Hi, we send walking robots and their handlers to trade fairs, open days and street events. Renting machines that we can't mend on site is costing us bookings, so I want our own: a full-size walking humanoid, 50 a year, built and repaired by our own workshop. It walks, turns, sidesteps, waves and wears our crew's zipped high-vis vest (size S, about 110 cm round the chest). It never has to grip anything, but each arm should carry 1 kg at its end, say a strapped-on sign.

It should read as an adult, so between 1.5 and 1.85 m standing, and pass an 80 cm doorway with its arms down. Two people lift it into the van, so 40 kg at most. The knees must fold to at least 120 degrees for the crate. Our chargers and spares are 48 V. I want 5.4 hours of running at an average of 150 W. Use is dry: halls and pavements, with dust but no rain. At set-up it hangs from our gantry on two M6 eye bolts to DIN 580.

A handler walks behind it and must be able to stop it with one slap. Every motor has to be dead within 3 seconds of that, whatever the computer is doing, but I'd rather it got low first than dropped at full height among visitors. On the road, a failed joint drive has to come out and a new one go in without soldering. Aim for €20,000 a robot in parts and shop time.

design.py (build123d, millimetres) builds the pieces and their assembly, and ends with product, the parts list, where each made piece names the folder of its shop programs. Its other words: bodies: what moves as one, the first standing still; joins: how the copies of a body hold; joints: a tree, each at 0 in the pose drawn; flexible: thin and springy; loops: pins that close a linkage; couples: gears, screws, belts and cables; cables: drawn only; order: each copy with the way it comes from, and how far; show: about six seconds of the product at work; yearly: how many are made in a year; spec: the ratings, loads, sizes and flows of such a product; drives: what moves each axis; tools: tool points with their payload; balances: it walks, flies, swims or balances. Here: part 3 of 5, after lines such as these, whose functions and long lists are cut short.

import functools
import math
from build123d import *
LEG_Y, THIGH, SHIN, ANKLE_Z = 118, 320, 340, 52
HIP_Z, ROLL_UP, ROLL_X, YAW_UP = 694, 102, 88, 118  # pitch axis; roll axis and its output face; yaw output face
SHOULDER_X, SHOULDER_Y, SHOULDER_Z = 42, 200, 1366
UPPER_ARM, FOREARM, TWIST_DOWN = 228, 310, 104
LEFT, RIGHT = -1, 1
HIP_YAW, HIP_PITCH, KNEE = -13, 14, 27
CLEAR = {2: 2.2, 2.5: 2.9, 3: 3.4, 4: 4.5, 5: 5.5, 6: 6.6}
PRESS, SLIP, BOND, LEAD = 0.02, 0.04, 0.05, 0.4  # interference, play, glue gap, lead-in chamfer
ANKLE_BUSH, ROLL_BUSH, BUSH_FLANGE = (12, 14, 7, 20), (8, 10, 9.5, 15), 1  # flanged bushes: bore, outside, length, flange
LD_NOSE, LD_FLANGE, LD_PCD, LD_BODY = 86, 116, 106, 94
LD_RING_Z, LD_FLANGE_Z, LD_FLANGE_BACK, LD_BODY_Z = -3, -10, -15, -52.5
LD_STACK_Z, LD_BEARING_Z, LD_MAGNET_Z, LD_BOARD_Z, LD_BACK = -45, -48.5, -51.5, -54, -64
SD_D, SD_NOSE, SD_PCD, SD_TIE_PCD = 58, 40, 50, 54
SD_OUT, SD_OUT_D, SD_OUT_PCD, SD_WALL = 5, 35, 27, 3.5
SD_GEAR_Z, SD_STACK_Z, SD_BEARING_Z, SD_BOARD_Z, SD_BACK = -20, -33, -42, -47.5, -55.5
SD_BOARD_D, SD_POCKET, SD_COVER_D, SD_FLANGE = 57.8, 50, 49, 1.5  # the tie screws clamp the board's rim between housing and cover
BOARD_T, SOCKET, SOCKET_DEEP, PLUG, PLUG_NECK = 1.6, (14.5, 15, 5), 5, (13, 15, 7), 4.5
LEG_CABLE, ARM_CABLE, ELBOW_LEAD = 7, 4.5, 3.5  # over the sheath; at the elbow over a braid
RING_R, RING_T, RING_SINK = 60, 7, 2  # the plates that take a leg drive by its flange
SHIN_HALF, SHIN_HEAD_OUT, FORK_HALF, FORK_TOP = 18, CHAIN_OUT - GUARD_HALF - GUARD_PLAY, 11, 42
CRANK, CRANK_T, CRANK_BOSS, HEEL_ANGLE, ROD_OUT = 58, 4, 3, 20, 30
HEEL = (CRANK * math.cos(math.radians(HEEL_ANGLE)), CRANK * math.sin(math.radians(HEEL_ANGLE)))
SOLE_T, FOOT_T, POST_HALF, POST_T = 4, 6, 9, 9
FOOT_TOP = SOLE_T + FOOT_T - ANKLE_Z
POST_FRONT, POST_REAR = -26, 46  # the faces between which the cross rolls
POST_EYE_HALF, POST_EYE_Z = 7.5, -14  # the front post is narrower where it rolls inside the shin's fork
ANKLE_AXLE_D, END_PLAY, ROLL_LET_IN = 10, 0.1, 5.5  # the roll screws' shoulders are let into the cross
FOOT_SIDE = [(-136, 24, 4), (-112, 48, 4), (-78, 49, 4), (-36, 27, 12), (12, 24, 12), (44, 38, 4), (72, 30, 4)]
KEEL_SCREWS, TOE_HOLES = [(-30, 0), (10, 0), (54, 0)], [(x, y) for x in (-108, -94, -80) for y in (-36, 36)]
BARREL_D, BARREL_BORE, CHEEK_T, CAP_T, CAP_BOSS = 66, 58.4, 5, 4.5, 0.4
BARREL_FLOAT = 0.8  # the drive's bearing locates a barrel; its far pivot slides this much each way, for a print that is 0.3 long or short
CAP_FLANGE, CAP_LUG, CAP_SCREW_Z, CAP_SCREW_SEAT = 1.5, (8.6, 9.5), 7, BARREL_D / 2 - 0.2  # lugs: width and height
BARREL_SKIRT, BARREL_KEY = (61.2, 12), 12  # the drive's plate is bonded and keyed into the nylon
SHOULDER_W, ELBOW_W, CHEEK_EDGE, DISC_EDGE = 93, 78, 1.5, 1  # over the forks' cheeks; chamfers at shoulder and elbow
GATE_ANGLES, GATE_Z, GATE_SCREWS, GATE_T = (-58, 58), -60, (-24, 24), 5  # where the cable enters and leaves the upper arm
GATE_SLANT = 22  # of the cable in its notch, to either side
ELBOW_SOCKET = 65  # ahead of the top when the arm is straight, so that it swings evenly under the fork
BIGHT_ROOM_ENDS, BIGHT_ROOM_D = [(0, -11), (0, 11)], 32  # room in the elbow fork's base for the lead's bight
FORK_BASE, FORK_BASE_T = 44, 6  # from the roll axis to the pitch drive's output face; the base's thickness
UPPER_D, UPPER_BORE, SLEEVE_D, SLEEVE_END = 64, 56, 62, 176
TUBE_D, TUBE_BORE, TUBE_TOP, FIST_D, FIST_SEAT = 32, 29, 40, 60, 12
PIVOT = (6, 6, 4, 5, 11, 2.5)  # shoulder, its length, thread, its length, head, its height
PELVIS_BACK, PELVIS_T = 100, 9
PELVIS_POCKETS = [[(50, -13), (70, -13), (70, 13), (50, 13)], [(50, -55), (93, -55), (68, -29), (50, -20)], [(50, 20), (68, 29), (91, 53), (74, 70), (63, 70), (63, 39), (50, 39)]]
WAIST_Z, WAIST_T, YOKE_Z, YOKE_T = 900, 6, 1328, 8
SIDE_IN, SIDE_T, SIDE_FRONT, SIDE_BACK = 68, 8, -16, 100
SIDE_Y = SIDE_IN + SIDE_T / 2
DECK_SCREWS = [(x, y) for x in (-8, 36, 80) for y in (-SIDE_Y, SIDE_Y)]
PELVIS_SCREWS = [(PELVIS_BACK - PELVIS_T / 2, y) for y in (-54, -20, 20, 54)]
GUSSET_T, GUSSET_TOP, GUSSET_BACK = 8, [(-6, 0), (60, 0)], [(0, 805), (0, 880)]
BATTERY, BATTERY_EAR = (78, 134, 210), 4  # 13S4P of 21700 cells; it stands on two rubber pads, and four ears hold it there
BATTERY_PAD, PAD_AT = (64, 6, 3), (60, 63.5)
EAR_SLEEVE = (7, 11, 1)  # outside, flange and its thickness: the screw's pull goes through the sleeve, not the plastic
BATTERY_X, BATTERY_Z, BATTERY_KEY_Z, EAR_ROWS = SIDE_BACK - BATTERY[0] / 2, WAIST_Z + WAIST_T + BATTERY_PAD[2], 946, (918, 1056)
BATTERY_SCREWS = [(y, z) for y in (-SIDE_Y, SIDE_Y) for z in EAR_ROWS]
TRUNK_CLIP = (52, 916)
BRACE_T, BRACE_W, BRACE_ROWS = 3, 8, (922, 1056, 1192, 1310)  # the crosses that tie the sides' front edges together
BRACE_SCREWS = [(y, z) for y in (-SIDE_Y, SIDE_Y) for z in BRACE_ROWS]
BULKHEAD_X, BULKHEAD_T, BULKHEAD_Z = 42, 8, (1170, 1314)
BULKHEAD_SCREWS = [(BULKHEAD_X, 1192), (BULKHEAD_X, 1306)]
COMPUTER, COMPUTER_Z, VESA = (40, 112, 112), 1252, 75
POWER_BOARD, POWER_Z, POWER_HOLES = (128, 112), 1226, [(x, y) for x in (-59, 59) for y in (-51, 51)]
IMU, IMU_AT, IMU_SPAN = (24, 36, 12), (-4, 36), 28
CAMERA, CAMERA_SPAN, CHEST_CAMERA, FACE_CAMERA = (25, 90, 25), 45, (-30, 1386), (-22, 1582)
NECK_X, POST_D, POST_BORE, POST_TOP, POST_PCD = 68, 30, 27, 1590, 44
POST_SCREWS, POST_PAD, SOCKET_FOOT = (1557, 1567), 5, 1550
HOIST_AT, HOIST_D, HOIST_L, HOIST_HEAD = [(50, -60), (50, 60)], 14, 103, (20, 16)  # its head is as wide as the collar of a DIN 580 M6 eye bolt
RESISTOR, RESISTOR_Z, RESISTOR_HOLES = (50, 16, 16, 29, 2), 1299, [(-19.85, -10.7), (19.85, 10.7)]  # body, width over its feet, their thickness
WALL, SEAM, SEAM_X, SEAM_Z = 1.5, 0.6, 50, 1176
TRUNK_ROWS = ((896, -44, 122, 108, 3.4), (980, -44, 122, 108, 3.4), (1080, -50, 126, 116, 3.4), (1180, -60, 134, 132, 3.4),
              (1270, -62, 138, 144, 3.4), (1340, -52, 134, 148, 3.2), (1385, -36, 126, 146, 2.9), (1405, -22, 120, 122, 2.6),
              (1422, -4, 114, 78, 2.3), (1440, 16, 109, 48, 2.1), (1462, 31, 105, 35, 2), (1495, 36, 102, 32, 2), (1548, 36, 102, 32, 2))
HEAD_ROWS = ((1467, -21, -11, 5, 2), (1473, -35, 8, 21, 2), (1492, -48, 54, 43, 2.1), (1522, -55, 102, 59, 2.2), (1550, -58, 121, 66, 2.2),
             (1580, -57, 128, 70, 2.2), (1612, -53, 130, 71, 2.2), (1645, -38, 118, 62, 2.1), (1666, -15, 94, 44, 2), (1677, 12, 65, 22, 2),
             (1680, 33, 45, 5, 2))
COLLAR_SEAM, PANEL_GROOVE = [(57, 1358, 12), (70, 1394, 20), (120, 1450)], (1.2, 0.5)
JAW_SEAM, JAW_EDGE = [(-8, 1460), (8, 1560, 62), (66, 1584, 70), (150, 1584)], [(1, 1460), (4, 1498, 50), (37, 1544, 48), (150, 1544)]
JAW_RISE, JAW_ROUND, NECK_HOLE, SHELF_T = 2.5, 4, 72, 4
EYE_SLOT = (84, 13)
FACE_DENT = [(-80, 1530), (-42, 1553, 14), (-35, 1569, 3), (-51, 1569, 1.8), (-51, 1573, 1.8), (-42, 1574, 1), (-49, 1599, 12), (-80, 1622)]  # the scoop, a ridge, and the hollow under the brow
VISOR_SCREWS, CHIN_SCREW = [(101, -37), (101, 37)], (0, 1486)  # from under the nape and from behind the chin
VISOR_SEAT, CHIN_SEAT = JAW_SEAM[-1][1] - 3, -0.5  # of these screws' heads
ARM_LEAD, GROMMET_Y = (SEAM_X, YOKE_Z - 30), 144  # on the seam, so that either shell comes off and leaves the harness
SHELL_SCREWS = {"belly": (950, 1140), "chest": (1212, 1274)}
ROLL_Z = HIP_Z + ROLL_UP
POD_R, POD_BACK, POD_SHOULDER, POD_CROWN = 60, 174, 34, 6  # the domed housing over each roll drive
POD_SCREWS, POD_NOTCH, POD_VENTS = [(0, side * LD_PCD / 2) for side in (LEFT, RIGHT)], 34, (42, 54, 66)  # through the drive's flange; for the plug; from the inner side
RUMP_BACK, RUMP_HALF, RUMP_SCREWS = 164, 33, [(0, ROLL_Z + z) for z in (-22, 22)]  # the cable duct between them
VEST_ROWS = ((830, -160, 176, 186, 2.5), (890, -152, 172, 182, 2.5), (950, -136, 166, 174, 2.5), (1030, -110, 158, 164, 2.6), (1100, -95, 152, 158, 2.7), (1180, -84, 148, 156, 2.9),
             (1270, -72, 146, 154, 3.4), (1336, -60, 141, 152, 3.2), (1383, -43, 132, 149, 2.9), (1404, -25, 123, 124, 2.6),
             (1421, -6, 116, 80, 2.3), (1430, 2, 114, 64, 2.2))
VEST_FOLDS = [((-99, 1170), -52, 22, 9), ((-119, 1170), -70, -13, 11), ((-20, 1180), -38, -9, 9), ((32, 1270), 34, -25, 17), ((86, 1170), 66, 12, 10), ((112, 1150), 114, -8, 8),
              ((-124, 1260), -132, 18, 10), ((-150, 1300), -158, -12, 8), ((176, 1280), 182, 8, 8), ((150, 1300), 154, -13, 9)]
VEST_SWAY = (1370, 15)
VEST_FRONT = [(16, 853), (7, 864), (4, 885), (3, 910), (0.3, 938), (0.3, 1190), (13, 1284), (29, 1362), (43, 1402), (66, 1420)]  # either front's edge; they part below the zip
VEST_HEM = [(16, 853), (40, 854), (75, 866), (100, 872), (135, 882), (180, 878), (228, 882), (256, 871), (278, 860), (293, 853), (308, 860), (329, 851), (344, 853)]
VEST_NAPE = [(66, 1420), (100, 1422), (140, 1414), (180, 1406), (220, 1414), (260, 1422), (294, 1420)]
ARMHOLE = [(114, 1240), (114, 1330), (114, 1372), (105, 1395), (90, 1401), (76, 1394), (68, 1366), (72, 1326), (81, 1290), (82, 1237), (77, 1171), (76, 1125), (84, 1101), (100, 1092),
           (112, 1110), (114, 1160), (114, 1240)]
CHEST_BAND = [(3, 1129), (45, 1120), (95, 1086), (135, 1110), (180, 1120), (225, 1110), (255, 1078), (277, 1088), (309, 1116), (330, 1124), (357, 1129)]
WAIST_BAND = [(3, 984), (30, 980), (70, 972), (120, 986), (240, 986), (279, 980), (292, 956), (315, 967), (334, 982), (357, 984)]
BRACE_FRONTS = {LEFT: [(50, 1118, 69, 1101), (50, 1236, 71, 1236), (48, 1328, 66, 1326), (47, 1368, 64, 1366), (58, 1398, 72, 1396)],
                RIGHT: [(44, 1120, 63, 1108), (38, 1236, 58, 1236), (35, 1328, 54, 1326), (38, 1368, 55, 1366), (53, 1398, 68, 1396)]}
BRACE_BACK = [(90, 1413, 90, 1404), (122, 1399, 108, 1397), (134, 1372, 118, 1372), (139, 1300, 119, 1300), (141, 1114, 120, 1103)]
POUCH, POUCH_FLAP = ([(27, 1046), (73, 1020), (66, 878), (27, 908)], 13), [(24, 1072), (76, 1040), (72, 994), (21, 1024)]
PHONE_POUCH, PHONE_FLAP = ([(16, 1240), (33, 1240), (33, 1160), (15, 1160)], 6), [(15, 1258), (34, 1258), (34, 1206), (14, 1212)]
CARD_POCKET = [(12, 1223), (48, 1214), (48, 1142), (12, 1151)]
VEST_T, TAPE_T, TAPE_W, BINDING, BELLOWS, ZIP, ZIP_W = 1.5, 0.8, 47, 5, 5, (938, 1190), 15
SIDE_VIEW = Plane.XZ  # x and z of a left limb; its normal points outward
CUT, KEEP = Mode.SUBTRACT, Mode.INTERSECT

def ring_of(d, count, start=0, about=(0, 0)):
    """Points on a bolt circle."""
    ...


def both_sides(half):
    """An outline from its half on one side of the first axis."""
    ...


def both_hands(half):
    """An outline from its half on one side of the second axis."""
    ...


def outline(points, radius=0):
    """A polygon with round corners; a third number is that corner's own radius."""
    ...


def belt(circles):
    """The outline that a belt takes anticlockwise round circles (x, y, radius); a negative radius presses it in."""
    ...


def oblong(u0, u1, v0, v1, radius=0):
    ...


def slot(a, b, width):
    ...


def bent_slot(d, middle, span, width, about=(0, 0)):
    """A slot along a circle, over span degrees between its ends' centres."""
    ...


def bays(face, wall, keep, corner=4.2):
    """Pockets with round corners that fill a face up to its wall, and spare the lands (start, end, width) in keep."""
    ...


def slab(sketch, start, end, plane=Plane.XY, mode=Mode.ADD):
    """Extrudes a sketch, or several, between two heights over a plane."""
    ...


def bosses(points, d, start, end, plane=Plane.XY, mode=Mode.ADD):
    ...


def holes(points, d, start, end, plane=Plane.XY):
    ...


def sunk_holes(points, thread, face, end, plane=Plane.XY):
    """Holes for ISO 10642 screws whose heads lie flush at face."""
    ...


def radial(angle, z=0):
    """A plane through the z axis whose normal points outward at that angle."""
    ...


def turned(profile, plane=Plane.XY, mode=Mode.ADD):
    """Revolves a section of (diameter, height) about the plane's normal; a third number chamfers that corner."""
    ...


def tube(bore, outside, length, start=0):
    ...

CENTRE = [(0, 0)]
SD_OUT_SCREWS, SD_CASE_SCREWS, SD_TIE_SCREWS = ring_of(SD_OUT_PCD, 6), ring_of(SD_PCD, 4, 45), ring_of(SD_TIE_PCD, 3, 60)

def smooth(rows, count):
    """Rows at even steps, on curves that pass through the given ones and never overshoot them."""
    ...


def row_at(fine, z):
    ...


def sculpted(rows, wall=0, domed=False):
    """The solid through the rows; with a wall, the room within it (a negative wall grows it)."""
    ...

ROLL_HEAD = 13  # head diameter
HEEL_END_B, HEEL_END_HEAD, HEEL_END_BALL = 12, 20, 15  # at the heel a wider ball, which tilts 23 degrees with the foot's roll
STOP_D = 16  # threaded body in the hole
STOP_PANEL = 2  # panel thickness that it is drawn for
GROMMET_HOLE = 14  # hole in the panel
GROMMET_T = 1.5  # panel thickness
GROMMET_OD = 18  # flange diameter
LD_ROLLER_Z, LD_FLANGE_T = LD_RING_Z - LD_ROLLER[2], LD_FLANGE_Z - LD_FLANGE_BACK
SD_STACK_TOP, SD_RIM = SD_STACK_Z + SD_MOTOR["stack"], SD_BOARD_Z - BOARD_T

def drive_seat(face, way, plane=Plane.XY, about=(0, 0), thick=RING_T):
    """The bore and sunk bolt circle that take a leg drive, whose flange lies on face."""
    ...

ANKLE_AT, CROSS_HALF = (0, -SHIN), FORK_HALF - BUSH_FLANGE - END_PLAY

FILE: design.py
def make_ankle_axle():
    with BuildPart() as axle:
        turned([(0, -SHIN_HALF + 0.2), (ANKLE_AXLE_D - 0.01, -SHIN_HALF + 0.2, LEAD), (ANKLE_AXLE_D - 0.01, SHIN_HALF), (12.8, SHIN_HALF), (12.8, SHIN_HALF + 3, LEAD), (0, SHIN_HALF + 3)])
        slab([oblong(side * 5, side * 8, -8, 8) for side in (LEFT, RIGHT)], SHIN_HALF + 1, SHIN_HALF + 3, mode=CUT)  # spanner flats
        holes(CENTRE, 5, -SHIN_HALF, 14 - SHIN_HALF)
    return axle.part


def make_ankle_washer():
    return tube(CLEAR[5], 12.8, 1.5)


def make_ankle_sleeve():
    """The journal of a pitch bush, clamped to the cross by the axle."""
    return tube(ANKLE_AXLE_D, ANKLE_BUSH[0] - SLIP, SHIN_HALF - CROSS_HALF)


def make_foot_keel():
    _, z = HEEL
    nose, heel = POST_FRONT - POST_T, POST_REAR + 18
    with BuildPart() as keel:
        slab(outline([(nose - 8, FOOT_TOP), (heel, FOOT_TOP), (heel, z + 9, 8), (POST_REAR, z + 9, 8), (POST_REAR, -28, 6.5), (POST_FRONT, -28, 6.5), (POST_FRONT, 9, 2), (nose, 9, 2),
                      (nose, -18, 6.5), (nose - 8, -24)]), -POST_HALF, POST_HALF, SIDE_VIEW)
        slab(outline([(-122, FOOT_TOP), (nose - 8, FOOT_TOP), (nose - 8, -24), (-122, FOOT_TOP + 2)]), -3, 3, SIDE_VIEW)  # ridge to the toe
        for way in (LEFT, RIGHT):  # for lightness
            slab([slot((a + 10, FOOT_TOP + 7), (b - 10, FOOT_TOP + 7), 9) for (a, _), (b, _) in zip(KEEL_SCREWS, KEEL_SCREWS[1:])], way * 3, way * POST_HALF, SIDE_VIEW, CUT)
        slab([oblong(way * POST_EYE_HALF, way * POST_HALF, POST_EYE_Z, z) for way in (LEFT, RIGHT)], nose, POST_FRONT, Plane.YZ, CUT)
        holes([HEEL], 10, -POST_HALF, POST_HALF, SIDE_VIEW)
        holes(CENTRE, ROLL_BUSH[1], nose, heel, Plane.YZ)
        holes(CENTRE, ROLL_HEAD + 1, POST_REAR + POST_T, heel, Plane.YZ)
        holes(KEEL_SCREWS, 5, FOOT_TOP, FOOT_TOP + 14)
    return keel.part


def make_heel_pin():
    end = ROD_OUT - HEEL_END_B / 2
    with BuildPart() as pin:
        turned([(0, -end), (9, -end), (9, -POST_HALF - 1), (10 + 2 * PRESS, -POST_HALF + 1), (10 + 2 * PRESS, POST_HALF), (12, POST_HALF), (12, POST_HALF + 1.5), (9, POST_HALF + 3), (9, end), (0, end)])
        holes(CENTRE, 6, -end, 12 - end)
        holes(CENTRE, 6, end - 12, end)
    return pin.part


def make_foot_plate():
    tread = outline(both_sides(FOOT_SIDE))
    with BuildPart() as plate:
        slab(tread, FOOT_TOP - FOOT_T, FOOT_TOP)
        chamfer(plate.faces().sort_by(Axis.Z)[-1].outer_wire().edges(), 2)
        slab(bays(tread, 4.5, [((-140, 0), (80, 0), 8), ((-36, 0), (80, 0), 2 * POST_HALF + 2)]), FOOT_TOP - 3.5, FOOT_TOP, mode=CUT)  # sunk between rim and keel
        sunk_holes(KEEL_SCREWS, 5, FOOT_TOP - FOOT_T, FOOT_TOP)
        holes(TOE_HOLES, CLEAR[4], FOOT_TOP - FOOT_T, FOOT_TOP)
    return plate.part


def make_sole():
    with BuildPart() as sole:
        slab(outline(both_sides(FOOT_SIDE)), 0, SOLE_T)
    return sole.part


# Arm. Barrel plates and twist sleeves are drawn in their drive's coordinates
def cheek_holes(width, plane):
    """A fork's holes: the drive's output on the cheek toward the plane's normal, the bush in the other."""
    face = width / 2
    sunk_holes(SD_OUT_SCREWS, 3, face, face - CHEEK_T, plane)
    for way, d in ((1, PIVOT[0]), (-1, PIVOT[0] + 2)):
        holes(CENTRE, d, way * face, way * (face - CHEEK_T), plane)
        holes(CENTRE, PIVOT[4] + 3, way * face, way * (face - CHEEK_T + PIVOT[1] - 2 * BARREL_FLOAT), plane)


def drive_face(width):
    """Where a drive's mounting face lies in a fork, from the fork's middle."""
    return width / 2 - CHEEK_T - SD_OUT


def barrel_end(width):
    return CHEEK_T + BARREL_FLOAT + CAP_BOSS - width / 2


def cross_bars(width, start=0):
    """Two bars at right angles across a barrel."""
    bar = oblong(-BARREL_D, BARREL_D, -width / 2, width / 2)
    return Rot(Z=start) * bar + Rot(Z=start + 90) * bar


def barrel_room(width, plane):
    """Bore, keyed seat for the plate, cap screws and plug window of a barrel; the socket points along the plane's x."""
    face, end, (skirt, long) = drive_face(width), barrel_end(width), BARREL_SKIRT
    holes(CENTRE, BARREL_BORE, end, face, plane)
    slab(list((Face(Wire.make_circle(skirt / 2 + 0.1)) - cross_bars(BARREL_KEY - 0.3)).faces()), face - long - 0.3, face, plane, CUT)
    slab(oblong(20, BARREL_D / 2 + 4, -PLUG[1] / 2 - 0.5, PLUG[1] / 2 + 0.5), face + SD_BACK, face + SD_RIM + 3, plane, CUT)
    for angle in CAP_SCREWS:
        out = Plane(plane.location * radial(angle, end + CAP_SCREW_Z).location)
        holes(CENTRE, CLEAR[2.5], BARREL_BORE / 2 - 1, BARREL_D / 2, out)
        holes(CENTRE, 5.5, CAP_SCREW_SEAT, BARREL_D / 2 + 1, out)


CAP_SCREWS = SLEEVE_SCREWS = (45, 135, 225, 315)
SHOULDER_AXIS = Plane((0, 0, 0), x_dir=(0, 0, -1), z_dir=(-1, 0, 0))
ELBOW_ACROSS = Plane((0, 0, 0), x_dir=(1, 0, 0), z_dir=(0, 1, 0))
ELBOW_AXIS = Plane((0, 0, 0), x_dir=Vector(0, 0, 1).rotate(Axis.Y, -ELBOW_SOCKET), z_dir=ELBOW_ACROSS.z_dir)
FLANGE_SCREW_Z, SPIGOT_SCREW_Z = 5 - TWIST_DOWN, 5 - SLEEVE_END


def make_shoulder_fork():
    face, base = SHOULDER_W / 2, FORK_BASE + 1
    with BuildPart() as fork:
        slab(belt([(0, 0, BARREL_D / 2), (base, -20, 0), (base, 20, 0)]), -face, face, Plane.YZ)
        chamfer([edge for k in (0, -1) for edge in fork.faces().sort_by(Axis.X)[k].edges()], CHEEK_EDGE)
        slab(oblong(CHEEK_T - face, face - CHEEK_T, -60, base - FORK_BASE_T, 5.5), -40, 40, mode=CUT)
        cheek_holes(SHOULDER_W, SHOULDER_AXIS)
        holes(CENTRE, SD_OUT_D, -base, -FORK_BASE, SIDE_VIEW)
        sunk_holes(SD_OUT_SCREWS, 3, FORK_BASE_T - base, -base, SIDE_VIEW)
    return fork.part


def make_upper_arm_housing():
    with BuildPart() as housing:
        bosses(CENTRE, BARREL_D, barrel_end(SHOULDER_W) + CAP_FLANGE, drive_face(SHOULDER_W), SHOULDER_AXIS)
        turned([(0, -1), (UPPER_D, -1), (UPPER_D, -60), (SLEEVE_D, 12 - TWIST_DOWN), (SLEEVE_D, -TWIST_DOWN - 0.5), (UPPER_BORE, -TWIST_DOWN - 0.5), (UPPER_BORE, 10 - TWIST_DOWN), (UPPER_BORE - 3, 10 - TWIST_DOWN),
                (UPPER_BORE + 2, 18 - TWIST_DOWN), (UPPER_BORE + 2, -BARREL_D / 2 - 1), (0, -BARREL_D / 2 - 1)])
        barrel_room(SHOULDER_W, SHOULDER_AXIS)
        for angle in SLEEVE_SCREWS:
            holes(CENTRE, CLEAR[3], 20, 40, radial(angle, FLANGE_SCREW_Z))
        slab(slot((26, -10), (26, 10), 7), -40, 40, SIDE_VIEW, CUT)  # windows for the roll drive's lamp
        for angle in GATE_ANGLES:
            slab(slot((0, 0), (-12, 0), 11), 20, 40, radial(angle, GATE_Z + 3), CUT)  # wide enough for the plugs
            for turn in GATE_SCREWS:
                holes(CENTRE, CLEAR[3], 20, 40, radial(angle + turn, GATE_Z))
    return housing.part


def make_cable_gate():
    """Shuts the plug's way in the upper arm from within, and holds the cable in its notch."""
    middle = UPPER_BORE + 2 - GATE_T
    with BuildPart() as gate:
        slab(bent_slot(middle, 0, 64, GATE_T), -17, 5)
        for slant in (-GATE_SLANT, GATE_SLANT):
            slab(slot((2, 0), (10, 0), ARM_CABLE + 0.3), -6, 6, Plane(Pos(middle / 2, 0, 0) * radial(slant).location), CUT)
        for turn in GATE_SCREWS:
            holes(CENTRE, 2.3, 20, 40, radial(turn))
    return gate.part


def make_barrel_plate():
    """The barrel's front: it takes the drive's screws and its heat, and gives the torque to the nylon by four keys."""
    skirt, long = BARREL_SKIRT
    with BuildPart() as plate:
        turned([(SD_NOSE, SD_WALL), (BARREL_D, SD_WALL, LEAD), (BARREL_D, 0), (skirt, 0), (skirt, -long, LEAD), (SD_D, -long, LEAD), (SD_D, 0), (SD_NOSE, 0, 0.3)])
        slab(cross_bars(BARREL_KEY), -long, 0, mode=CUT)
        sunk_holes(SD_CASE_SCREWS, 3, SD_WALL, 0)
    return plate.part


def make_barrel_cap():
    spigot, inside, (wide, high) = BARREL_BORE - 0.3, SD_COVER_D + 0.6, CAP_LUG
    with BuildPart() as cap:
        turned([(0, -CAP_BOSS), (14, -CAP_BOSS), (14, 0), (BARREL_D, 0, LEAD), (BARREL_D, CAP_FLANGE), (spigot, CAP_FLANGE), (spigot, high, LEAD), (inside, high), (inside, CAP_T), (0, CAP_T)])
        slab(list((oblong(-40, 40, -40, 40) - cross_bars(wide, 45)).faces()), CAP_T, high, mode=CUT)
        holes(CENTRE, PIVOT[2], -CAP_BOSS, CAP_T)
        holes(ring_of(34, 6), 14, 0, CAP_T)
        for angle in CAP_SCREWS:
            holes(CENTRE, 2.5, inside / 2 - 1, BARREL_BORE / 2, radial(angle, CAP_SCREW_Z))
    return cap.part


def make_twist_flange():
    with BuildPart() as flange:
        turned([(SD_OUT_D, -1), (UPPER_BORE - 0.2, -1), (UPPER_BORE - 0.2, 10, LEAD), (45, 10), (45, 3), (16, 3), (16, 0), (SD_OUT_D, 0)])
        holes(SD_OUT_SCREWS, CLEAR[3], 0, 3)
        for angle in SLEEVE_SCREWS:
            holes(CENTRE, 3, 22, 30, radial(angle, FLANGE_SCREW_Z + TWIST_DOWN))
    return flange.part


def make_twist_sleeve():
    end = TWIST_DOWN + SD_OUT - SLEEVE_END
    with BuildPart() as sleeve:
        turned([(SD_NOSE, SD_WALL), (SLEEVE_D, SD_WALL, LEAD), (SLEEVE_D, end, LEAD), (SD_D, end, LEAD), (SD_D, 0), (SD_NOSE, 0, 0.3)])
        sunk_holes(SD_CASE_SCREWS, 3, SD_WALL, 0)
        for angle in SLEEVE_SCREWS:
            holes(CENTRE, CLEAR[3], 25, 35, radial(angle, end + 5))
        slab(oblong(-PLUG[1] / 2 - 0.7, PLUG[1] / 2 + 0.7, end - 5, SD_RIM + 2, 2.6), 20, 35, Plane.YZ, CUT)  # for the plug; open, so that the elbow's lead is laid in
    return sleeve.part


def make_elbow_fork():
    top, face, inside = UPPER_ARM - SLEEVE_END, ELBOW_W / 2 - CHEEK_EDGE, ELBOW_W / 2 - CHEEK_T
    with BuildPart() as fork:
        slab(belt([(0, 0, BARREL_D / 2), (28, 38, -12), (32, top - 2, 0), (32, top, 0), (-32, top, 0), (-32, top - 2, 0), (-28, 38, -12)]), -face, face, SIDE_VIEW)
        collar = belt([(0, 0, SLEEVE_D / 2), (17, face, 0), (-17, face, 0), (0, 0, SLEEVE_D / 2), (-17, -face, 0), (17, -face, 0)])
        slab(oblong(-40, 40, -50, 50) - collar, 38, top, mode=CUT)
        for way in (LEFT, RIGHT):  # each cheek stands out as a disc
            turned([(0, way * face), (BARREL_D, way * face), (BARREL_D, way * ELBOW_W / 2, DISC_EDGE), (0, way * ELBOW_W / 2)], SIDE_VIEW.rotated((0, -90, 0)))
        slab(oblong(-inside, inside, -60, top - 9, 6.5), -40, 40, Plane.YZ, CUT)
        bosses(CENTRE, SD_D - 2 * SLIP, top, top + 10)
        holes(CENTRE, 46, top - 2, top + 10)
        slab(oblong(-4.5, 4.5, -face, face), top, top + 10, mode=CUT)  # room for the cable
        holes(CENTRE, 42, top - 10, top)
        slab(slot(*BIGHT_ROOM_ENDS, BIGHT_ROOM_D), top - 10, top + 10, mode=CUT)
        cheek_holes(ELBOW_W, ELBOW_ACROSS)
        for angle in SLEEVE_SCREWS:
            holes(CENTRE, 3, 22, 30, radial(angle, top + 5))
    return fork.part


def make_elbow_barrel():
    with BuildPart() as barrel:
        bosses(CENTRE, BARREL_D, barrel_end(ELBOW_W) + CAP_FLANGE, drive_face(ELBOW_W), ELBOW_ACROSS)
        turned([(0, -20), (TUBE_D + 4, -20), (TUBE_D + 4, -TUBE_TOP, 1), (TUBE_BORE - 0.3, -TUBE_TOP), (TUBE_BORE - 0.3, -TUBE_TOP - 40, 1), (14, -TUBE_TOP - 40), (14, -TUBE_TOP - 6), (0, -TUBE_TOP - 6)])
        barrel_room(ELBOW_W, ELBOW_AXIS)
    return barrel.part


def make_forearm_tube():
    return tube(TUBE_BORE, TUBE_D, FOREARM + FIST_SEAT - TUBE_TOP)


def make_fist():
    with BuildPart() as fist:
        Sphere(FIST_D / 2)
        holes(CENTRE, TUBE_D + 0.1, -FIST_SEAT, FIST_D)
    return fist.part


# Trunk's frame
def make_pelvis_plate():
    front = PELVIS_BACK - PELVIS_T
    with BuildPart() as plate:
        slab(belt([(-LEG_Y, ROLL_Z, RING_R + 2), (LEG_Y, ROLL_Z, RING_R + 2), (100, 884, -22), (64, WAIST_Z, 0), (-64, WAIST_Z, 0), (-100, 884, -22)]), front, PELVIS_BACK, Plane.YZ)
        for side in (LEFT, RIGHT):
            drive_seat(PELVIS_BACK, -1, Plane.YZ, (side * LEG_Y, ROLL_Z), PELVIS_T)
            slab([bent_slot(LD_PCD, 90 - side * 45 * k, 18, 9, (side * LEG_Y, ROLL_Z)) for k in range(1, 4)], front, front + 7, Plane.YZ, CUT)
            slab([outline([(side * y, ROLL_Z + z) for y, z in pocket], 4.2) for pocket in PELVIS_POCKETS], front, front + 6, Plane.YZ, CUT)
            holes([(side * LEG_Y + y, ROLL_Z + z) for y, z in POD_SCREWS], 3, front, PELVIS_BACK, Plane.YZ)
            slab([oblong(side * 9, side * 45, ROLL_Z - 48, ROLL_Z + 34, 8), oblong(side * 9, side * 58, ROLL_Z + 44, WAIST_Z - 18, 8)], front, PELVIS_BACK, Plane.YZ, CUT)
        holes(GUSSET_BACK, CLEAR[4], front, PELVIS_BACK, Plane.YZ)
        holes(RUMP_SCREWS, 3, front, PELVIS_BACK, Plane.YZ)
        holes(PELVIS_SCREWS, 5, WAIST_Z - 14, WAIST_Z)
    return plate.part


def make_pelvis_gusset():
    back = PELVIS_BACK - PELVIS_T
    with BuildPart() as gusset:
        slab(outline([(-14, WAIST_Z), (-14, WAIST_Z - 16, 4), (back - 16, 796, 4), (back, 796), (back, WAIST_Z)]), -GUSSET_T / 2, GUSSET_T / 2, SIDE_VIEW)
        slab(outline([(4, WAIST_Z - 17), (back - 17, 812), (back - 17, WAIST_Z - 17)], 7), -GUSSET_T, GUSSET_T, SIDE_VIEW, CUT)
        holes(GUSSET_TOP, 4, WAIST_Z - 13, WAIST_Z)
        holes(GUSSET_BACK, 4, back - 11, back, Plane.YZ)
    return gusset.part


def make_waist_deck():
    top = WAIST_Z + WAIST_T
    with BuildPart() as deck:
        slab(oblong(SIDE_FRONT - 4, SIDE_BACK + 4, -SIDE_Y - 6, SIDE_Y + 6, 4), WAIST_Z, top)
        slab([oblong(26, 84, side * 10, side * 60, 8) for side in (LEFT, RIGHT)] + [oblong(-12, 14, -60, -10, 8)], WAIST_Z, top, mode=CUT)
        holes(both_sides([(23, SIDE_IN + SIDE_T + 8.5)]), 17, WAIST_Z, top)  # a driver's way to the yaw plugs' keepers
        holes(DECK_SCREWS, CLEAR[4], WAIST_Z, top)
        sunk_holes(PELVIS_SCREWS, 5, top, WAIST_Z)
        sunk_holes(GUSSET_TOP, 4, top, WAIST_Z)
        holes(ring_of(IMU_SPAN, 2, 90, IMU_AT), 3, WAIST_Z, top)
    return deck.part


def make_trunk_side():
    low, half, front, back = WAIST_Z + WAIST_T, SIDE_T / 2, SIDE_FRONT + 7, SIDE_BACK - 7
    with BuildPart() as side:
        slab(oblong(SIDE_FRONT, SIDE_BACK, low, YOKE_Z), -half, half, SIDE_VIEW)
        for a, b in ((926, 1052), (1060, 1188), (1196, 1302)):  # three braced bays
            slab([outline([(front, a), (back - 5, a), (front, b - 6)], 7), outline([(back, b), (front + 5, b), (back, a + 6)], 7)], -half, half, SIDE_VIEW, CUT)
            for way in (LEFT, RIGHT):
                slab(oblong(front, back, a, b, 7), way * half / 2, way * half, SIDE_VIEW, CUT)
        slab([slot((4, 916), (24, 916), 12), slot((4, 1316), (24, 1316), 13), slot((52, 1317), (68, 1317), 13)], -half, half, SIDE_VIEW, CUT)  # for lightness
        holes(BULKHEAD_SCREWS, CLEAR[4], -half, half, SIDE_VIEW)
        holes([TRUNK_CLIP], 5, -half, half, SIDE_VIEW)
        holes([(0, z) for z in EAR_ROWS], 4, SIDE_BACK - 11, SIDE_BACK, Plane.YZ)
        holes([(0, z) for z in BRACE_ROWS], 4, SIDE_FRONT, SIDE_FRONT + 11, Plane.YZ)
        for face, way in ((low, 1), (YOKE_Z, -1)):
            holes([(x, 0) for x, y in DECK_SCREWS if y > 0], 4, face, face + way * 13)
        for face, way in ((SIDE_FRONT, 1), (SIDE_BACK, -1)):
            holes([(0, z) for pair in SHELL_SCREWS.values() for z in pair], 3, face, face + way * 7, Plane.YZ)
    return side.part


def make_trunk_brace():
    """Three crosses that take the shoulders' sideways load down to the waist."""
    with BuildPart() as brace:
        for low, high in zip(BRACE_ROWS, BRACE_ROWS[1:]):
            for side in (LEFT, RIGHT):
                slab(slot((side * SIDE_Y, low), (-side * SIDE_Y, high), BRACE_W), 0, BRACE_T)
        bosses(BRACE_SCREWS, 14, 0, BRACE_T)
        holes(BRACE_SCREWS, 4.2, 0, BRACE_T)
    return brace.part


def make_battery_pad():
    long, wide, thick = BATTERY_PAD
    with BuildPart() as pad:
        slab(oblong(-long / 2, long / 2, -wide / 2, wide / 2, 2), 0, thick)
    return pad.part


def make_ear_sleeve():
    outside, flange, thick = EAR_SLEEVE
    with BuildPart() as sleeve:
        turned([(CLEAR[4], 0), (outside, 0, 0.2), (outside, BATTERY_EAR), (flange, BATTERY_EAR), (flange, BATTERY_EAR + thick), (CLEAR[4], BATTERY_EAR + thick)])
    return sleeve.part


def make_bulkhead():
    front, back = BULKHEAD_X - BULKHEAD_T / 2, BULKHEAD_X + BULKHEAD_T / 2
    with BuildPart() as plate:
        slab(oblong(-SIDE_IN, SIDE_IN, *BULKHEAD_Z), front, back, Plane.YZ)
        slab([oblong(-31, 31, BULKHEAD_SCREWS[0][1] + 3, RESISTOR_Z - 15, 7), oblong(-53, 53, BULKHEAD_Z[0] - 10, BULKHEAD_SCREWS[0][1] - 3, 7),
              *(oblong(side * 43, side * 80, BULKHEAD_SCREWS[0][1] + 6, POWER_Z + 45, 7) for side in (LEFT, RIGHT))], front, back, Plane.YZ, CUT)
        holes(ring_of(VESA * math.sqrt(2), 4, 45, (0, COMPUTER_Z)), CLEAR[4], front, back, Plane.YZ)  # VESA 75
        holes([(u, POWER_Z + v) for u, v in POWER_HOLES] + [(-u, RESISTOR_Z + v) for u, v in RESISTOR_HOLES], 3, front, back, Plane.YZ)
        for side in (LEFT, RIGHT):
            holes(BULKHEAD_SCREWS, 4, side * SIDE_IN, side * (SIDE_IN - 12), SIDE_VIEW)
    return plate.part


PITCH_FACE = SHOULDER_Y - FORK_BASE - SD_OUT
SHOULDER_SCREWS, SHOULDER_FOOT = [(x, y) for x in (-10, 10) for y in (7, 19)], 5  # back from the axis, and in from the drive's face


def make_shoulder_deck():
    top = YOKE_Z + YOKE_T
    with BuildPart() as deck:
        slab(outline(both_sides([(-38, 30, 4), (SIDE_FRONT, 44, 10), (SIDE_FRONT, 78, 3), (SHOULDER_X - 18, 88, 12), (SHOULDER_X - 18, PITCH_FACE), (SHOULDER_X + 18, PITCH_FACE),
                                 (SHOULDER_X + 18, 88, 12), (SIDE_BACK, 78, 3)])), YOKE_Z, top)
        slab([oblong(-10, 28, -66, 66, 7), oblong(-33, -15, -15, 15, 7)], YOKE_Z, top, mode=CUT)
        for side in (LEFT, RIGHT):
            slab([oblong(62, 94, side * 27, side * 66, 7), slot(*((SHOULDER_X, side * (PITCH_FACE - y)) for y in (9, 24)), 10)], YOKE_Z, top, mode=CUT)
        holes(HOIST_AT, CLEAR[6], YOKE_Z, top)
        holes([(NECK_X, 0)], POST_BORE, YOKE_Z, top)
        holes(ring_of(POST_PCD, 4, 45, (NECK_X, 0)), 4, YOKE_Z, top)
        holes(DECK_SCREWS, CLEAR[4], YOKE_Z, top)
        holes(ring_of(CAMERA_SPAN, 2, 90, (CHEST_CAMERA[0], 0)), CLEAR[3], YOKE_Z, top)
        holes([(SHOULDER_X + x, side * (PITCH_FACE - y)) for x, y in SHOULDER_SCREWS for side in (LEFT, RIGHT)], 4, YOKE_Z, top)
    return deck.part


def make_shoulder_plate():
    """An angle with a collar and two ribs that carries the pitch drive; its foot is screwed under the deck."""
    deck = YOKE_Z - SHOULDER_Z
    with BuildPart() as plate:
        slab(belt([(0, 0, 31), (-27, deck - SHOULDER_FOOT, 0), (27, deck - SHOULDER_FOOT, 0)]), -25, SD_WALL, SIDE_VIEW)
        holes(CENTRE, SD_D + 0.4, -25, 0, SIDE_VIEW)
        slab(oblong(-22.4, 22.4, deck, 0, 4.2), -25, 0, SIDE_VIEW, CUT)
        slab(oblong(-40, 40, -12, 40), -25, -8, SIDE_VIEW, CUT)
        holes(CENTRE, SD_NOSE, 0, SD_WALL, SIDE_VIEW)
        sunk_holes(SD_CASE_SCREWS, 3, SD_WALL, 0, SIDE_VIEW)
        holes(SHOULDER_SCREWS, CLEAR[4], deck - SHOULDER_FOOT, deck)
    return plate.part


def make_hoist_post():
    """Stands clear of the skin beside the neck, so that the gantry's eye bolt seats all round on metal."""
    head, under = HOIST_HEAD[0], HOIST_L - HOIST_HEAD[1]
    with BuildPart() as post:
        turned([(0, 0), (HOIST_D, 0, LEAD), (HOIST_D, under - 3), (head, under), (head, HOIST_L, 0.2), (0, HOIST_L)])
        holes(CENTRE, 6, 0, 18)
        holes(CENTRE, 6, HOIST_L - 18, HOIST_L)
    return post.part


def make_neck_foot():
    with BuildPart() as foot:
        turned([(POST_BORE, 0), (54, 0), (54, 4, LEAD), (POST_D + 5, 4), (POST_D + 5, 28, LEAD), (POST_D + 0.1, 28, LEAD), (POST_D + 0.1, 4), (POST_BORE, 4)])
        holes(ring_of(POST_PCD, 4, 45), CLEAR[4], 0, 4)
    return foot.part


POST_FOOT = YOKE_Z + YOKE_T + 4


def make_neck_post():
    with BuildPart() as post:
        add(tube(POST_BORE, POST_D, POST_TOP - POST_FOOT))
        holes([(0, z - POST_FOOT) for z in POST_SCREWS], 2.3, 0, POST_D, Plane.YZ)
    return post.part


CAMERA_POST = CHEST_CAMERA[1] - CAMERA[2] / 2 - YOKE_Z - YOKE_T


def make_camera_post():
    with BuildPart() as post:
        bosses(ring_of(CAMERA_SPAN, 2, 90), 11, 0, CAMERA_POST)
        slab(oblong(-1.5, 1.5, -CAMERA_SPAN / 2, CAMERA_SPAN / 2), 0, CAMERA_POST)
        holes(ring_of(CAMERA_SPAN, 2, 90), 4, 0, CAMERA_POST)
    return post.part


def make_power_board():
    with BuildPart() as board:
        slab(oblong(-POWER_BOARD[0] / 2, POWER_BOARD[0] / 2, -POWER_BOARD[1] / 2, POWER_BOARD[1] / 2), 0, BOARD_T)
        holes(POWER_HOLES, 3.2, 0, BOARD_T)
    return board.part


def pod(wall=0):
    """About a roll drive's axis, standing on the pelvis plate; a wall shrinks it."""
    high, r = POD_BACK - PELVIS_BACK - wall, POD_R - wall
    with BuildPart() as dome:
        revolve(Plane.XZ * outline([(0, 0), (r, 0), (r, high - POD_CROWN, POD_SHOULDER - wall), (18, high, 100), (0, high)]), Axis.Z)
    return dome.part


def pod_at(side):
    return Plane((PELVIS_BACK, side * LEG_Y, ROLL_Z), x_dir=(0, -side, 0), z_dir=(1, 0, 0)).location


def make_roll_drive_housing():
    """Its skirt is centred by the drive's flange, on which its two pillars stand."""
    high = POD_BACK - PELVIS_BACK
    with BuildPart() as room:
        add(pod(WALL))
        slab([slot((x, y), (2 * x, 2 * y), 9.5) for x, y in POD_SCREWS], LD_FLANGE_T, high, mode=CUT)
    with BuildPart() as housing:
        add(pod())
        add(room.part, mode=CUT)
        holes(CENTRE, 2 * POD_R + 2, 0, SEAM / 2)
        holes(POD_SCREWS, 6.5, LD_FLANGE_T + 3, high)
        holes(POD_SCREWS, CLEAR[3], 0, high)
        slab(oblong(-POD_NOTCH / 2, POD_NOTCH / 2, -10, LD_FLANGE_Z - LD_BACK + 3, 4), 30, POD_R + 1, Plane.YZ, CUT)
        for angle in POD_VENTS:  # air rises past the drive's fins
            for side in (LEFT, RIGHT):
                slab(slot((11, 0), (38, 0), 5), POD_R - 5, POD_R + 1, radial(side * angle), CUT)
        slab([bent_slot(52, 60 * k, 36, 4) for k in range(6)], high - 10, high, mode=CUT)
    return housing.part


def make_rump_cover():
    """Covers the cables between the roll drives, and carries the stop button."""
    def duct(wall):
        low, high, back = ROLL_Z - RUMP_HALF + wall, ROLL_Z + RUMP_HALF - wall, RUMP_BACK - wall
        return outline([(PELVIS_BACK, low), (back, low, 20 - wall), (back, high, 20 - wall), (PELVIS_BACK, high)])
    with BuildPart() as room:
        slab(duct(STOP_PANEL), -LEG_Y, LEG_Y, SIDE_VIEW)
        slab([slot((y, z), (y, 2 * z - ROLL_Z), 10) for y, z in RUMP_SCREWS], PELVIS_BACK, RUMP_BACK, Plane.YZ, CUT)  # the pillars take a slap on the button
    with BuildPart() as cover:
        slab(duct(0), -LEG_Y, LEG_Y, SIDE_VIEW)
        add(room.part, mode=CUT)
        with Locations(pod_at(LEFT), pod_at(RIGHT)):
            add(pod(-SEAM), mode=CUT)
        holes(RUMP_SCREWS, 6.5, PELVIS_BACK + 3, RUMP_BACK, Plane.YZ)
        holes(RUMP_SCREWS, CLEAR[3], PELVIS_BACK, RUMP_BACK, Plane.YZ)
        holes([(0, ROLL_Z)], STOP_D + 0.2, RUMP_BACK - STOP_PANEL, RUMP_BACK, Plane.YZ)
    return cover.part


# Bought units in the trunk
def make_battery():
    deep, wide, high = BATTERY
    with BuildPart() as pack:
        slab(oblong(-deep / 2, deep / 2, -wide / 2, wide / 2, 5), 0, high)
        slab(oblong(-34, -24, -11, 11, 2), high, high + 8)  # XT60 socket
        slab([slot((-SIDE_Y, z - BATTERY_Z), (SIDE_Y, z - BATTERY_Z), 14) for z in EAR_ROWS], deep / 2, deep / 2 + BATTERY_EAR, Plane.YZ)
        holes([(y, z - BATTERY_Z) for y, z in BATTERY_SCREWS], EAR_SLEEVE[0] + 0.5, deep / 2, deep / 2 + BATTERY_EAR, Plane.YZ)
        bosses([(y, BATTERY_KEY_Z - BATTERY_Z) for y in (-12, 12)], 16, deep / 2, deep / 2 + 3, Plane.YZ)  # on-off key and charging socket
        holes([(12, BATTERY_KEY_Z - BATTERY_Z)], 12, deep / 2 - 4, deep / 2 + 3, Plane.YZ)
    return pack.part

def make_computer():
    high, wide, _ = COMPUTER
    with BuildPart() as computer:
        slab(oblong(-wide / 2, wide / 2, -wide / 2, wide / 2, 8), 0, high)
        slab([oblong(-wide, wide, y - 3, y + 3) for y in range(-45, 46, 9)], high - 10, high, mode=CUT)  # fins
        holes(ring_of(VESA * math.sqrt(2), 4, 45), 4, 0, 10)
    return computer.part


def make_braking_resistor():
    long, wide, high, feet, thick = RESISTOR
    with BuildPart() as resistor:
        slab(outline(both_hands([(wide / 2, 0), (wide / 2, high, 4)])), -long / 2, long / 2, Plane.YZ)
        slab([oblong(side * (long / 2 - 11), side * long / 2, 0, side * feet / 2) for side in (LEFT, RIGHT)], 0, thick)
        bosses([(0, high / 2)], 2.5, -long / 2 - 10, long / 2 + 10, Plane.YZ)  # solder lugs
        holes(RESISTOR_HOLES, 3.2, 0, thick)
    return resistor.part


def make_inertial_sensor():
    with BuildPart() as sensor:
        slab(oblong(-IMU[0] / 2, IMU[0] / 2, -IMU[1] / 2, IMU[1] / 2, 2), 0, IMU[2])
        holes(ring_of(IMU_SPAN, 2, 90), CLEAR[3], 0, IMU[2])
    return sensor.part


def make_depth_camera():
    deep, wide, high = CAMERA
    with BuildPart() as camera:
        slab(slot(((high - wide) / 2, 0), ((wide - high) / 2, 0), high), -deep / 2, deep / 2, Plane.YZ)
        holes([(y, 0) for y in (-30, -15, 10, 30)], 9, -deep / 2, 1 - deep / 2, Plane.YZ)  # lenses and projector
        holes(ring_of(CAMERA_SPAN, 2, 90), 3, -high / 2, 7 - high / 2)
    return camera.part


# Covers, printed in nylon
def key_well(wall=0):
    """The way through the door to the battery's on-off key and charging socket."""
    return slot((-12, BATTERY_KEY_Z), (12, BATTERY_KEY_Z), 28 + 2 * wall)


def trunk_shell(level, back):
    """A quarter of the trunk's skin, with four wells for the screws into the frame's sides."""
    way, edge = (1, SIDE_BACK) if back else (-1, SIDE_FRONT)
    low, high = (SEAM_Z + SEAM / 2, 1600) if level == "chest" else (800, SEAM_Z - SEAM / 2)
    wells = [(y, z) for y in (-SIDE_Y, SIDE_Y) for z in SHELL_SCREWS[level]]
    with BuildPart() as room:
        add(sculpted(TRUNK_ROWS, WALL))
        holes(wells, 12, edge, edge + way * 80, Plane.YZ)
        if level == "chest":
            for side in (LEFT, RIGHT):  # flat seats for the grommets
                holes([ARM_LEAD], GROMMET_OD + 5, side * (GROMMET_Y - GROMMET_T), side * 170, SIDE_VIEW)
        elif back:
            slab(key_well(WALL), SIDE_BACK + 1, 170, Plane.YZ, CUT)
    with BuildPart() as shell:
        add(sculpted(TRUNK_ROWS))
        slab(oblong(-200, 200, low, high), SEAM_X + way * SEAM / 2, way * 200, Plane.YZ, KEEP)
        add(room.part, mode=CUT)
        holes(wells, 8, edge + way * 3, edge + way * 80, Plane.YZ)
        holes(wells, CLEAR[3], edge - way, edge + way * 4, Plane.YZ)
        if level == "chest":
            for side in (LEFT, RIGHT):  # openings for the shoulder drives
                slab(outline([(SHOULDER_X - 33, YOKE_Z - 11, 12), (SHOULDER_X + 33, YOKE_Z - 11, 12), (SHOULDER_X + 33, SHOULDER_Z + 32, 31), (SHOULDER_X - 33, SHOULDER_Z + 32, 31)]),
                     side * 100, side * 170, SIDE_VIEW, CUT)
                holes([ARM_LEAD], GROMMET_OD + 1, side * GROMMET_Y, side * 170, SIDE_VIEW)
            holes([ARM_LEAD], GROMMET_HOLE, -170, 170, SIDE_VIEW)  # the arms' cables
            holes(HOIST_AT, HOIST_HEAD[0] + 2, YOKE_Z, 1460)
    return shell.part


def make_chest_shell():
    (x, z), (wide, deep) = CHEST_CAMERA, PANEL_GROOVE
    collar = outline(both_hands(COLLAR_SEAM))
    line = ((offset(collar, wide) - collar) & oblong(-150, 150, SEAM_Z, 1440)).face()
    with BuildPart() as seam:  # between breastplate and collar
        slab(line, -80, SEAM_X, Plane.YZ)
        add(sculpted(TRUNK_ROWS, deep), mode=CUT)
    with BuildPart() as shell:
        add(trunk_shell("chest", back=False))
        add(seam.part, mode=CUT)
        slab(outline(both_hands([(52, z - 24), (60, z + 18)]), 9), x - 20, x + 19, Plane.YZ)  # the camera's brow
        slab(slot((-33, z), (33, z), 27), x - 40, x + 20, Plane.YZ, CUT)
        slab(oblong(-32, 32, z - 30, z), x - 7, x + 20, Plane.YZ, CUT)  # room for the camera's post
        slab([slot((-6, 1200 + 11 * k), (26, 1200 + 11 * k), 4) for k in range(6)], -170, 170, SIDE_VIEW, CUT)  # air inlets in both flanks
        slab(slot((0, 1418), (0, 1425), 5), -30, 30, Plane.YZ, CUT)  # slot at the throat
    return shell.part


def make_back_shell():
    with BuildPart() as shell:
        add(trunk_shell("chest", back=True))
        slab([slot((-40, 1222 + 11 * k), (40, 1222 + 11 * k), 4) for k in range(7)], 110, 170, Plane.YZ, CUT)  # air outlets
    return shell.part


def make_belly_shell():
    with BuildPart() as shell:
        add(trunk_shell("belly", back=False))
        holes([(SEAM_X - 10, SEAM_Z - 26)], 6, -170, 170, SIDE_VIEW)  # for a hook that draws the shell off
    return shell.part


def make_battery_door():
    with BuildPart() as door:
        add(trunk_shell("belly", back=True))
        slab(key_well(), SIDE_BACK, 170, Plane.YZ, CUT)
    return door.part


def over_line(line, margin=0):
    """From the side: all that lies ahead of and above one of the jaw frame's edges."""
    face = outline([*line, (150, 1700), (-100, 1700), (-100, 1460)])
    return Face(face.outer_wire().offset_2d(-margin)) if margin else face


def eye_slot(wall=0):
    (wide, high), z = EYE_SLOT, FACE_CAMERA[1]
    return slot(((high - wide) / 2, z), ((wide - high) / 2, z), high + 2 * wall)


@functools.cache
def head_room():
    """The inside of the head, less the three pillars that the visor is screwed to the jaw frame by."""
    with BuildPart() as room:
        add(sculpted(HEAD_ROWS, WALL, domed=True))
        slab([slot((x, y), (x + 14, 1.4 * y), 10) for x, y in VISOR_SCREWS], 1500, JAW_SEAM[-1][1] + 12, mode=CUT)
        slab(slot(CHIN_SCREW, (0, 1460), 10), -17, 20, Plane.YZ, CUT)
    return room.part


def make_face_cover():
    """One smooth visor from the chin over the crown to the nape."""
    lens = FACE_CAMERA[0] - CAMERA[0] / 2
    dent = outline(FACE_DENT)
    with BuildPart() as room:
        add(head_room())
        slab(Face(dent.outer_wire().offset_2d(WALL)), -70, 70, SIDE_VIEW, CUT)
        slab(eye_slot(WALL), -80, lens - 1, Plane.YZ, CUT)  # a shade round the camera's lenses
    with BuildPart() as visor:
        add(sculpted(HEAD_ROWS, domed=True))
        slab(over_line(JAW_SEAM), -100, 100, SIDE_VIEW, KEEP)
        slab(dent, -70, 70, SIDE_VIEW, CUT)
        add(room.part, mode=CUT)
        slab(eye_slot(), -80, lens, Plane.YZ, CUT)
        holes(VISOR_SCREWS, 2.3, VISOR_SEAT, VISOR_SEAT + 16)
        holes([CHIN_SCREW], 2.3, CHIN_SEAT - 17, CHIN_SEAT, Plane.YZ)
    return visor.part


def make_jaw_frame():
    """Carries camera and visor on the neck post, and shuts the head from below."""
    x, z = FACE_CAMERA
    shelf, pad = z - CAMERA[2] / 2, NECK_X + POST_D / 2 + POST_PAD
    with BuildPart() as room:
        add(head_room())
        slab(over_line(JAW_EDGE, WALL), -100, 100, SIDE_VIEW, KEEP)
        slab(slot(*((0, h) for h in POST_SCREWS), 10), NECK_X, 150, Plane.YZ, CUT)  # webs from the wall to the neck socket
        slab(oblong(NECK_X - 1.5, NECK_X + 1.5, -90, 90), SOCKET_FOOT, POST_TOP, mode=CUT)
    with BuildPart() as frame:
        add(sculpted(HEAD_ROWS, -JAW_RISE, domed=True))
        slab(over_line(JAW_EDGE), -100, 100, SIDE_VIEW, KEEP)
        fillet([edge for edge in frame.edges(Select.LAST) if edge.geom_type != GeomType.LINE and edge.center().Z < SOCKET_FOOT], JAW_ROUND)
        slab(over_line(JAW_SEAM), -100, 100, SIDE_VIEW, CUT)
        add(room.part, mode=CUT)
        holes([(NECK_X + 1, 0)], NECK_HOLE, 1450, SOCKET_FOOT - 1)
        bosses([(NECK_X, 0)], POST_D + 6, SOCKET_FOOT, POST_TOP + 3)
        slab(outline(both_sides([(x - 7, 28, 3), (x + 10, 28, 3), (NECK_X, 12)])), shelf - SHELF_T, shelf)  # camera shelf
        slab(outline([(x + 10, shelf - SHELF_T), (NECK_X - 17, SOCKET_FOOT + 1), (NECK_X - 17, shelf - SHELF_T)]), -1.5, 1.5, SIDE_VIEW)
        holes([(NECK_X, 0)], POST_D + 0.3, SOCKET_FOOT - 1, POST_TOP)
        holes([(NECK_X, 0)], POST_BORE - 4, POST_TOP - 1, POST_TOP + 4)
        holes([(0, h) for h in POST_SCREWS], CLEAR[3], NECK_X, pad, Plane.YZ)
        holes([(0, h) for h in POST_SCREWS], 7, pad, 150, Plane.YZ)
        holes(ring_of(CAMERA_SPAN, 2, 90, (x, 0)), CLEAR[3], shelf - 6, shelf)
        holes(VISOR_SCREWS, 7, 1500, VISOR_SEAT)
        holes(VISOR_SCREWS, CLEAR[3], VISOR_SEAT, VISOR_SEAT + 4)
        holes([CHIN_SCREW], 7, CHIN_SEAT, 20, Plane.YZ)
        holes([CHIN_SCREW], CLEAR[3], CHIN_SEAT - 6, CHIN_SEAT, Plane.YZ)
    return frame.part


# Safety vest, as worn
VEST_FINE = smooth(VEST_ROWS, 400)


@functools.cache
def vest_row(z):
    return row_at(VEST_FINE, z)


def draped(angle, z):
    """A place on the cloth's inner face."""
    _, front, back, half, fullness = vest_row(z)
    sway = VEST_SWAY[1] * max(VEST_SWAY[0] - z, 0) / (VEST_SWAY[0] - VEST_ROWS[0][0]) * math.cos(math.radians(angle / 2)) ** 2
    c, s, out = -math.cos(math.radians(angle + sway)), math.sin(math.radians(angle + sway)), 0
    r = (abs(c) ** fullness + abs(s) ** fullness) ** (-1 / fullness)
    for (start, top), end, high, wide in VEST_FOLDS:
        fall = max(top - z, 0) / (top - VEST_ROWS[0][0])
        beside = (angle - start - (end - start) * fall + 180) % 360 - 180
        out += high * math.tanh(3 * fall) ** 2 * math.exp(-(beside / wide) ** 2)
    return Vector((front + back) / 2 + ((back - front) / 2 * r + out) * c, (half * r + out) * s, z)


def on_cloth(angle, z):
    """A place on the cloth's outer face, and the normal there."""
    normal = (draped(angle, z + 1) - draped(angle, z - 1)).cross(draped(angle + 1, z) - draped(angle - 1, z)).normalized()
    return draped(angle, z) + normal * VEST_T, normal


def ply(grid, low, high):
    """A piece of fabric over a grid of places and normals; low and high give its faces' heights by the share along and across the grid."""
    faces = [Face.make_surface_from_array_of_points([[at + normal * height(i / (len(grid) - 1), k / (len(row) - 1)) for k, (at, normal) in enumerate(row)]
                                                     for i, row in enumerate(grid)], tol=0.1) for height in (low, high)]
    return Solid(Shell(faces + [Face.make_surface_from_curves(a, b) for a, b in zip(*(face.edges() for face in faces))]))


def flat(height):
    return lambda along, across: height


def between(edge, other, count):
    return [[on_cloth(a + (b - a) * k / count, z + (h - z) * k / count) for k in range(count + 1)] for (a, z), (b, h) in zip(edge, other)]


def patch(corners, side, count=12):
    a, b, c, d = [(side * angle, z) for angle, z in corners]
    return between(smooth([a, d], count), smooth([b, c], count), count)


def ribbon(course, start, end, low=0, high=TAPE_T):
    """Sewn along a course, between two distances to its left."""
    line, grid = [on_cloth(*place) for place in course], []
    for (before, _), (at, normal), (after, _) in zip(line[:1] + line, line, line[1:] + line[-1:]):
        across = normal.cross(after - before).normalized()
        grid.append([(at + across * reach, normal) for reach in (start, (start + end) / 2, end)])
    return ply(grid, flat(low), flat(high))


@functools.cache
def vest_places():
    """Rows from hem to nape, each from the right front's edge round the back to the left front's."""
    hem, nape, (_, low), (_, high), rows = smooth(VEST_HEM, 200), smooth(VEST_NAPE, 100), VEST_FRONT[0], VEST_FRONT[-1], []
    for edge, z in smooth(VEST_FRONT, 72):
        near_hem, near_nape = max(1 - (z - low) / 200, 0) ** 2, max(1 - (high - z) / 80, 0) ** 2
        angles = [edge + (360 - 2 * edge) * k / 100 for k in range(101)]
        rows.append([(angle, z + near_hem * (row_at(hem, angle)[1] - low) + near_nape * (row_at(nape, angle)[1] - high)) for angle in angles])
    return rows


def armhole(side):
    return [(side * angle, z) for angle, z in smooth(ARMHOLE, 150)]


def make_vest_cloth():
    with BuildPart() as cloth:
        add(ply([[on_cloth(*place) for place in row] for row in vest_places()], flat(-VEST_T), flat(0)))
        for side in (LEFT, RIGHT):
            edge = [on_cloth(*place)[0] for place in armhole(side)[:-1:2]]
            slab(Face(Wire([Edge.make_spline([(at.X, at.Z) for at in edge], periodic=True)])), -side * 110, -side * 220, SIDE_VIEW, CUT)
    return cloth.part


def filled(depth, over=0):
    """A bellows pouch stands on its gusset and bulges in the middle."""
    return lambda down, across: over + BELLOWS + (depth - BELLOWS) * (1 - (2 * down - 1) ** 4) * (1 - (2 * across - 1) ** 4)


def make_vest_tapes():
    def band(top, start, end):
        fine, count = smooth(top, 200), max(round((end - start) / 3), 4)
        edge = [row_at(fine, start + (end - start) * k / count) for k in range(count + 1)]
        return ply(between(edge, [(angle, z - TAPE_W) for angle, z in edge], 5), flat(0), flat(TAPE_T))

    corners, depth = POUCH
    (inner, _), (outer, _), upper, lower = corners[0], corners[1], 0.46, 0.79  # the lower band runs on over each pouch, between these shares of its height
    tapes = [band(CHEST_BAND, 3, 357), band(WAIST_BAND, 3, inner - 0.2), band(WAIST_BAND, outer - 1, 361 - outer), band(WAIST_BAND, 360.2 - inner, 357)]
    for side in (LEFT, RIGHT):
        over = [tuple(Vector(corners[a]) * (1 - share) + Vector(corners[b]) * share)[:2] for a, b, share in ((0, 3, upper), (1, 2, upper), (1, 2, lower), (0, 3, lower))]
        tapes.append(ply(patch(over, side), *(lambda down, across, t=t: filled(depth, t)(upper + (lower - upper) * down, across) for t in (0, TAPE_T))))
        edges = [(side * a, z, side * b, h) for a, z, b, h in smooth(BRACE_FRONTS[side] + BRACE_BACK, 90)]
        brace = between([row[:2] for row in edges], [row[2:] for row in edges], 8)
        for end in (0, -1):  # both ends butt against the upper band
            angles = [edges[end][0] + (edges[end][2] - edges[end][0]) * k / 8 for k in range(9)]
            brace[end] = [on_cloth(angle, row_at(smooth(CHEST_BAND, 200), angle % 360)[1] + 0.4) for angle in angles]
        tapes.append(ply(brace, flat(0), flat(TAPE_T)))
    return Part(tapes)


def make_vest_binding():
    """Sewn round neck, armholes and hem."""
    rows = vest_places()
    start, end = ([(0.3, z), (-0.3, z)] for z in ZIP)
    below, above = [row for row in rows[1:] if row[0][1] < ZIP[0] - 4] + [start], [end] + [row for row in rows[:-1] if row[0][1] > ZIP[1] + 4]
    hem = [row[0] for row in below[::-1]] + rows[0] + [row[-1] for row in below]
    neck = [row[0] for row in above] + rows[-1] + [row[-1] for row in above[::-1]]
    return Part([ribbon(hem, 0, -BINDING), ribbon(neck, 0, BINDING), *(ribbon(armhole(side)[1:], 0, side * BINDING) for side in (LEFT, RIGHT))])


def make_vest_zip():
    (low, high), teeth = ZIP, TAPE_T + 1.5
    runs = [(low, high, ZIP_W, 0, TAPE_T), (low, high - 22, 6, TAPE_T, teeth), (high - 21, high - 3, 11, TAPE_T, teeth + 2), (high - 42, high - 10, 7, teeth + 2, teeth + 4)]  # tapes, teeth, slider, pull
    return Part([ribbon(smooth([(0, start), (0, end)], 16), -wide / 2, wide / 2, under, over) for start, end, wide, under, over in runs])


def make_vest_pockets():
    def flap(corners, side, stands):
        return ply(patch(corners, side), *(lambda down, across, t=t: t + stands * math.sin(down * math.pi / 2) for t in (0, VEST_T)))

    pockets = [ply(patch(CARD_POCKET, LEFT), flat(0), flat(1)), ply(patch(PHONE_POUCH[0], RIGHT), flat(0), filled(PHONE_POUCH[1])), flap(PHONE_FLAP, RIGHT, 16)]
    for a, b in zip(CARD_POCKET, CARD_POCKET[1:] + CARD_POCKET[:1]):  # the frame of the card's window
        pockets.append(ribbon([(LEFT * angle, z) for angle, z in smooth([a, b], 13)[:-1]], 0, -BINDING, 1, 2.5))
    for side in (LEFT, RIGHT):
        pockets += [ply(patch(POUCH[0], side), flat(0), filled(POUCH[1])), flap(POUCH_FLAP, side, 17)]
    return Part(pockets)


# Where each copy sits, what it moves with, and the order in which it goes in
PLACES, BODIES = {}, {"trunk": []}
JOINS, JOINTS, COUPLES, LOOPS, DRIVES, TOOLS, ORDER, MOTOR_LEADS, SOCKETS, LINKS = [], [], [], [], [], [], [], [], {}, {}
UP, DOWN, BACK, AHEAD, OUT, IN = (0, 0, 1), (0, 0, -1), (1, 0, 0), (-1, 0, 0), (0, 1, 0), (0, -1, 0)
FLIP = Rot(X=180)
TRUNK = Rot(Z=90) * Pos(0, 0, ANKLE_Z + SHIN * math.cos(math.radians(KNEE - HIP_PITCH)) + THIGH * math.cos(math.radians(HIP_PITCH)) - HIP_Z)


def spot(at, point=(0, 0, 0)):
    return [round(v, 4) for v in (at * Pos(*point)).position]


def heading(at, way=UP):
    return [round(v, 7) for v in (at * Pos(*way)).position - at.position]


def seat(link, side, origin, z, x=BACK):
    """A frame on a link, given as (back, out, up) and mirrored for its side."""
    origin, z, x = [(v[0], side * v[1], v[2]) for v in (origin, z, x)]
    return link * Plane(origin, x_dir=x, z_dir=z).location


def lift(at, z):
    return at * Pos(0, 0, z)


def fit(piece, at, body, join=None):
    """One more copy of a piece; join is the copy that holds it, and how."""
    PLACES.setdefault(piece, []).append(at)
    name = f"{piece}-{len(PLACES[piece])}"
    BODIES.setdefault(body, []).append(name)
    if join:
        JOINS.append([name, *join])
    return name


def put(steps, names, at=None, way=UP, travel=30):
    steps.append({"put": [names] if isinstance(names, str) else names, **({"from": heading(at, way), "travel": travel} if at else {})})
    return names


def group(name, inner):
    """What is built on the bench first."""
    ORDER.append({"group": name, "steps": inner})
    return "@" + name


def screws(steps, kind, at, points, z, body):
    """Screws that come down the frame's z axis and seat at that height."""
    return put(steps, [fit(kind, at * Pos(u, v, z), body) for u, v in points], at, UP, float(kind.rpartition("x")[2]) + 2)


def bearing(name, at, outer, inner):
    """Both rings; outer and inner are each a body and the join that holds the ring."""
    return [fit(f"{name} outer", at, *outer), fit(f"{name} inner", at, *inner)]
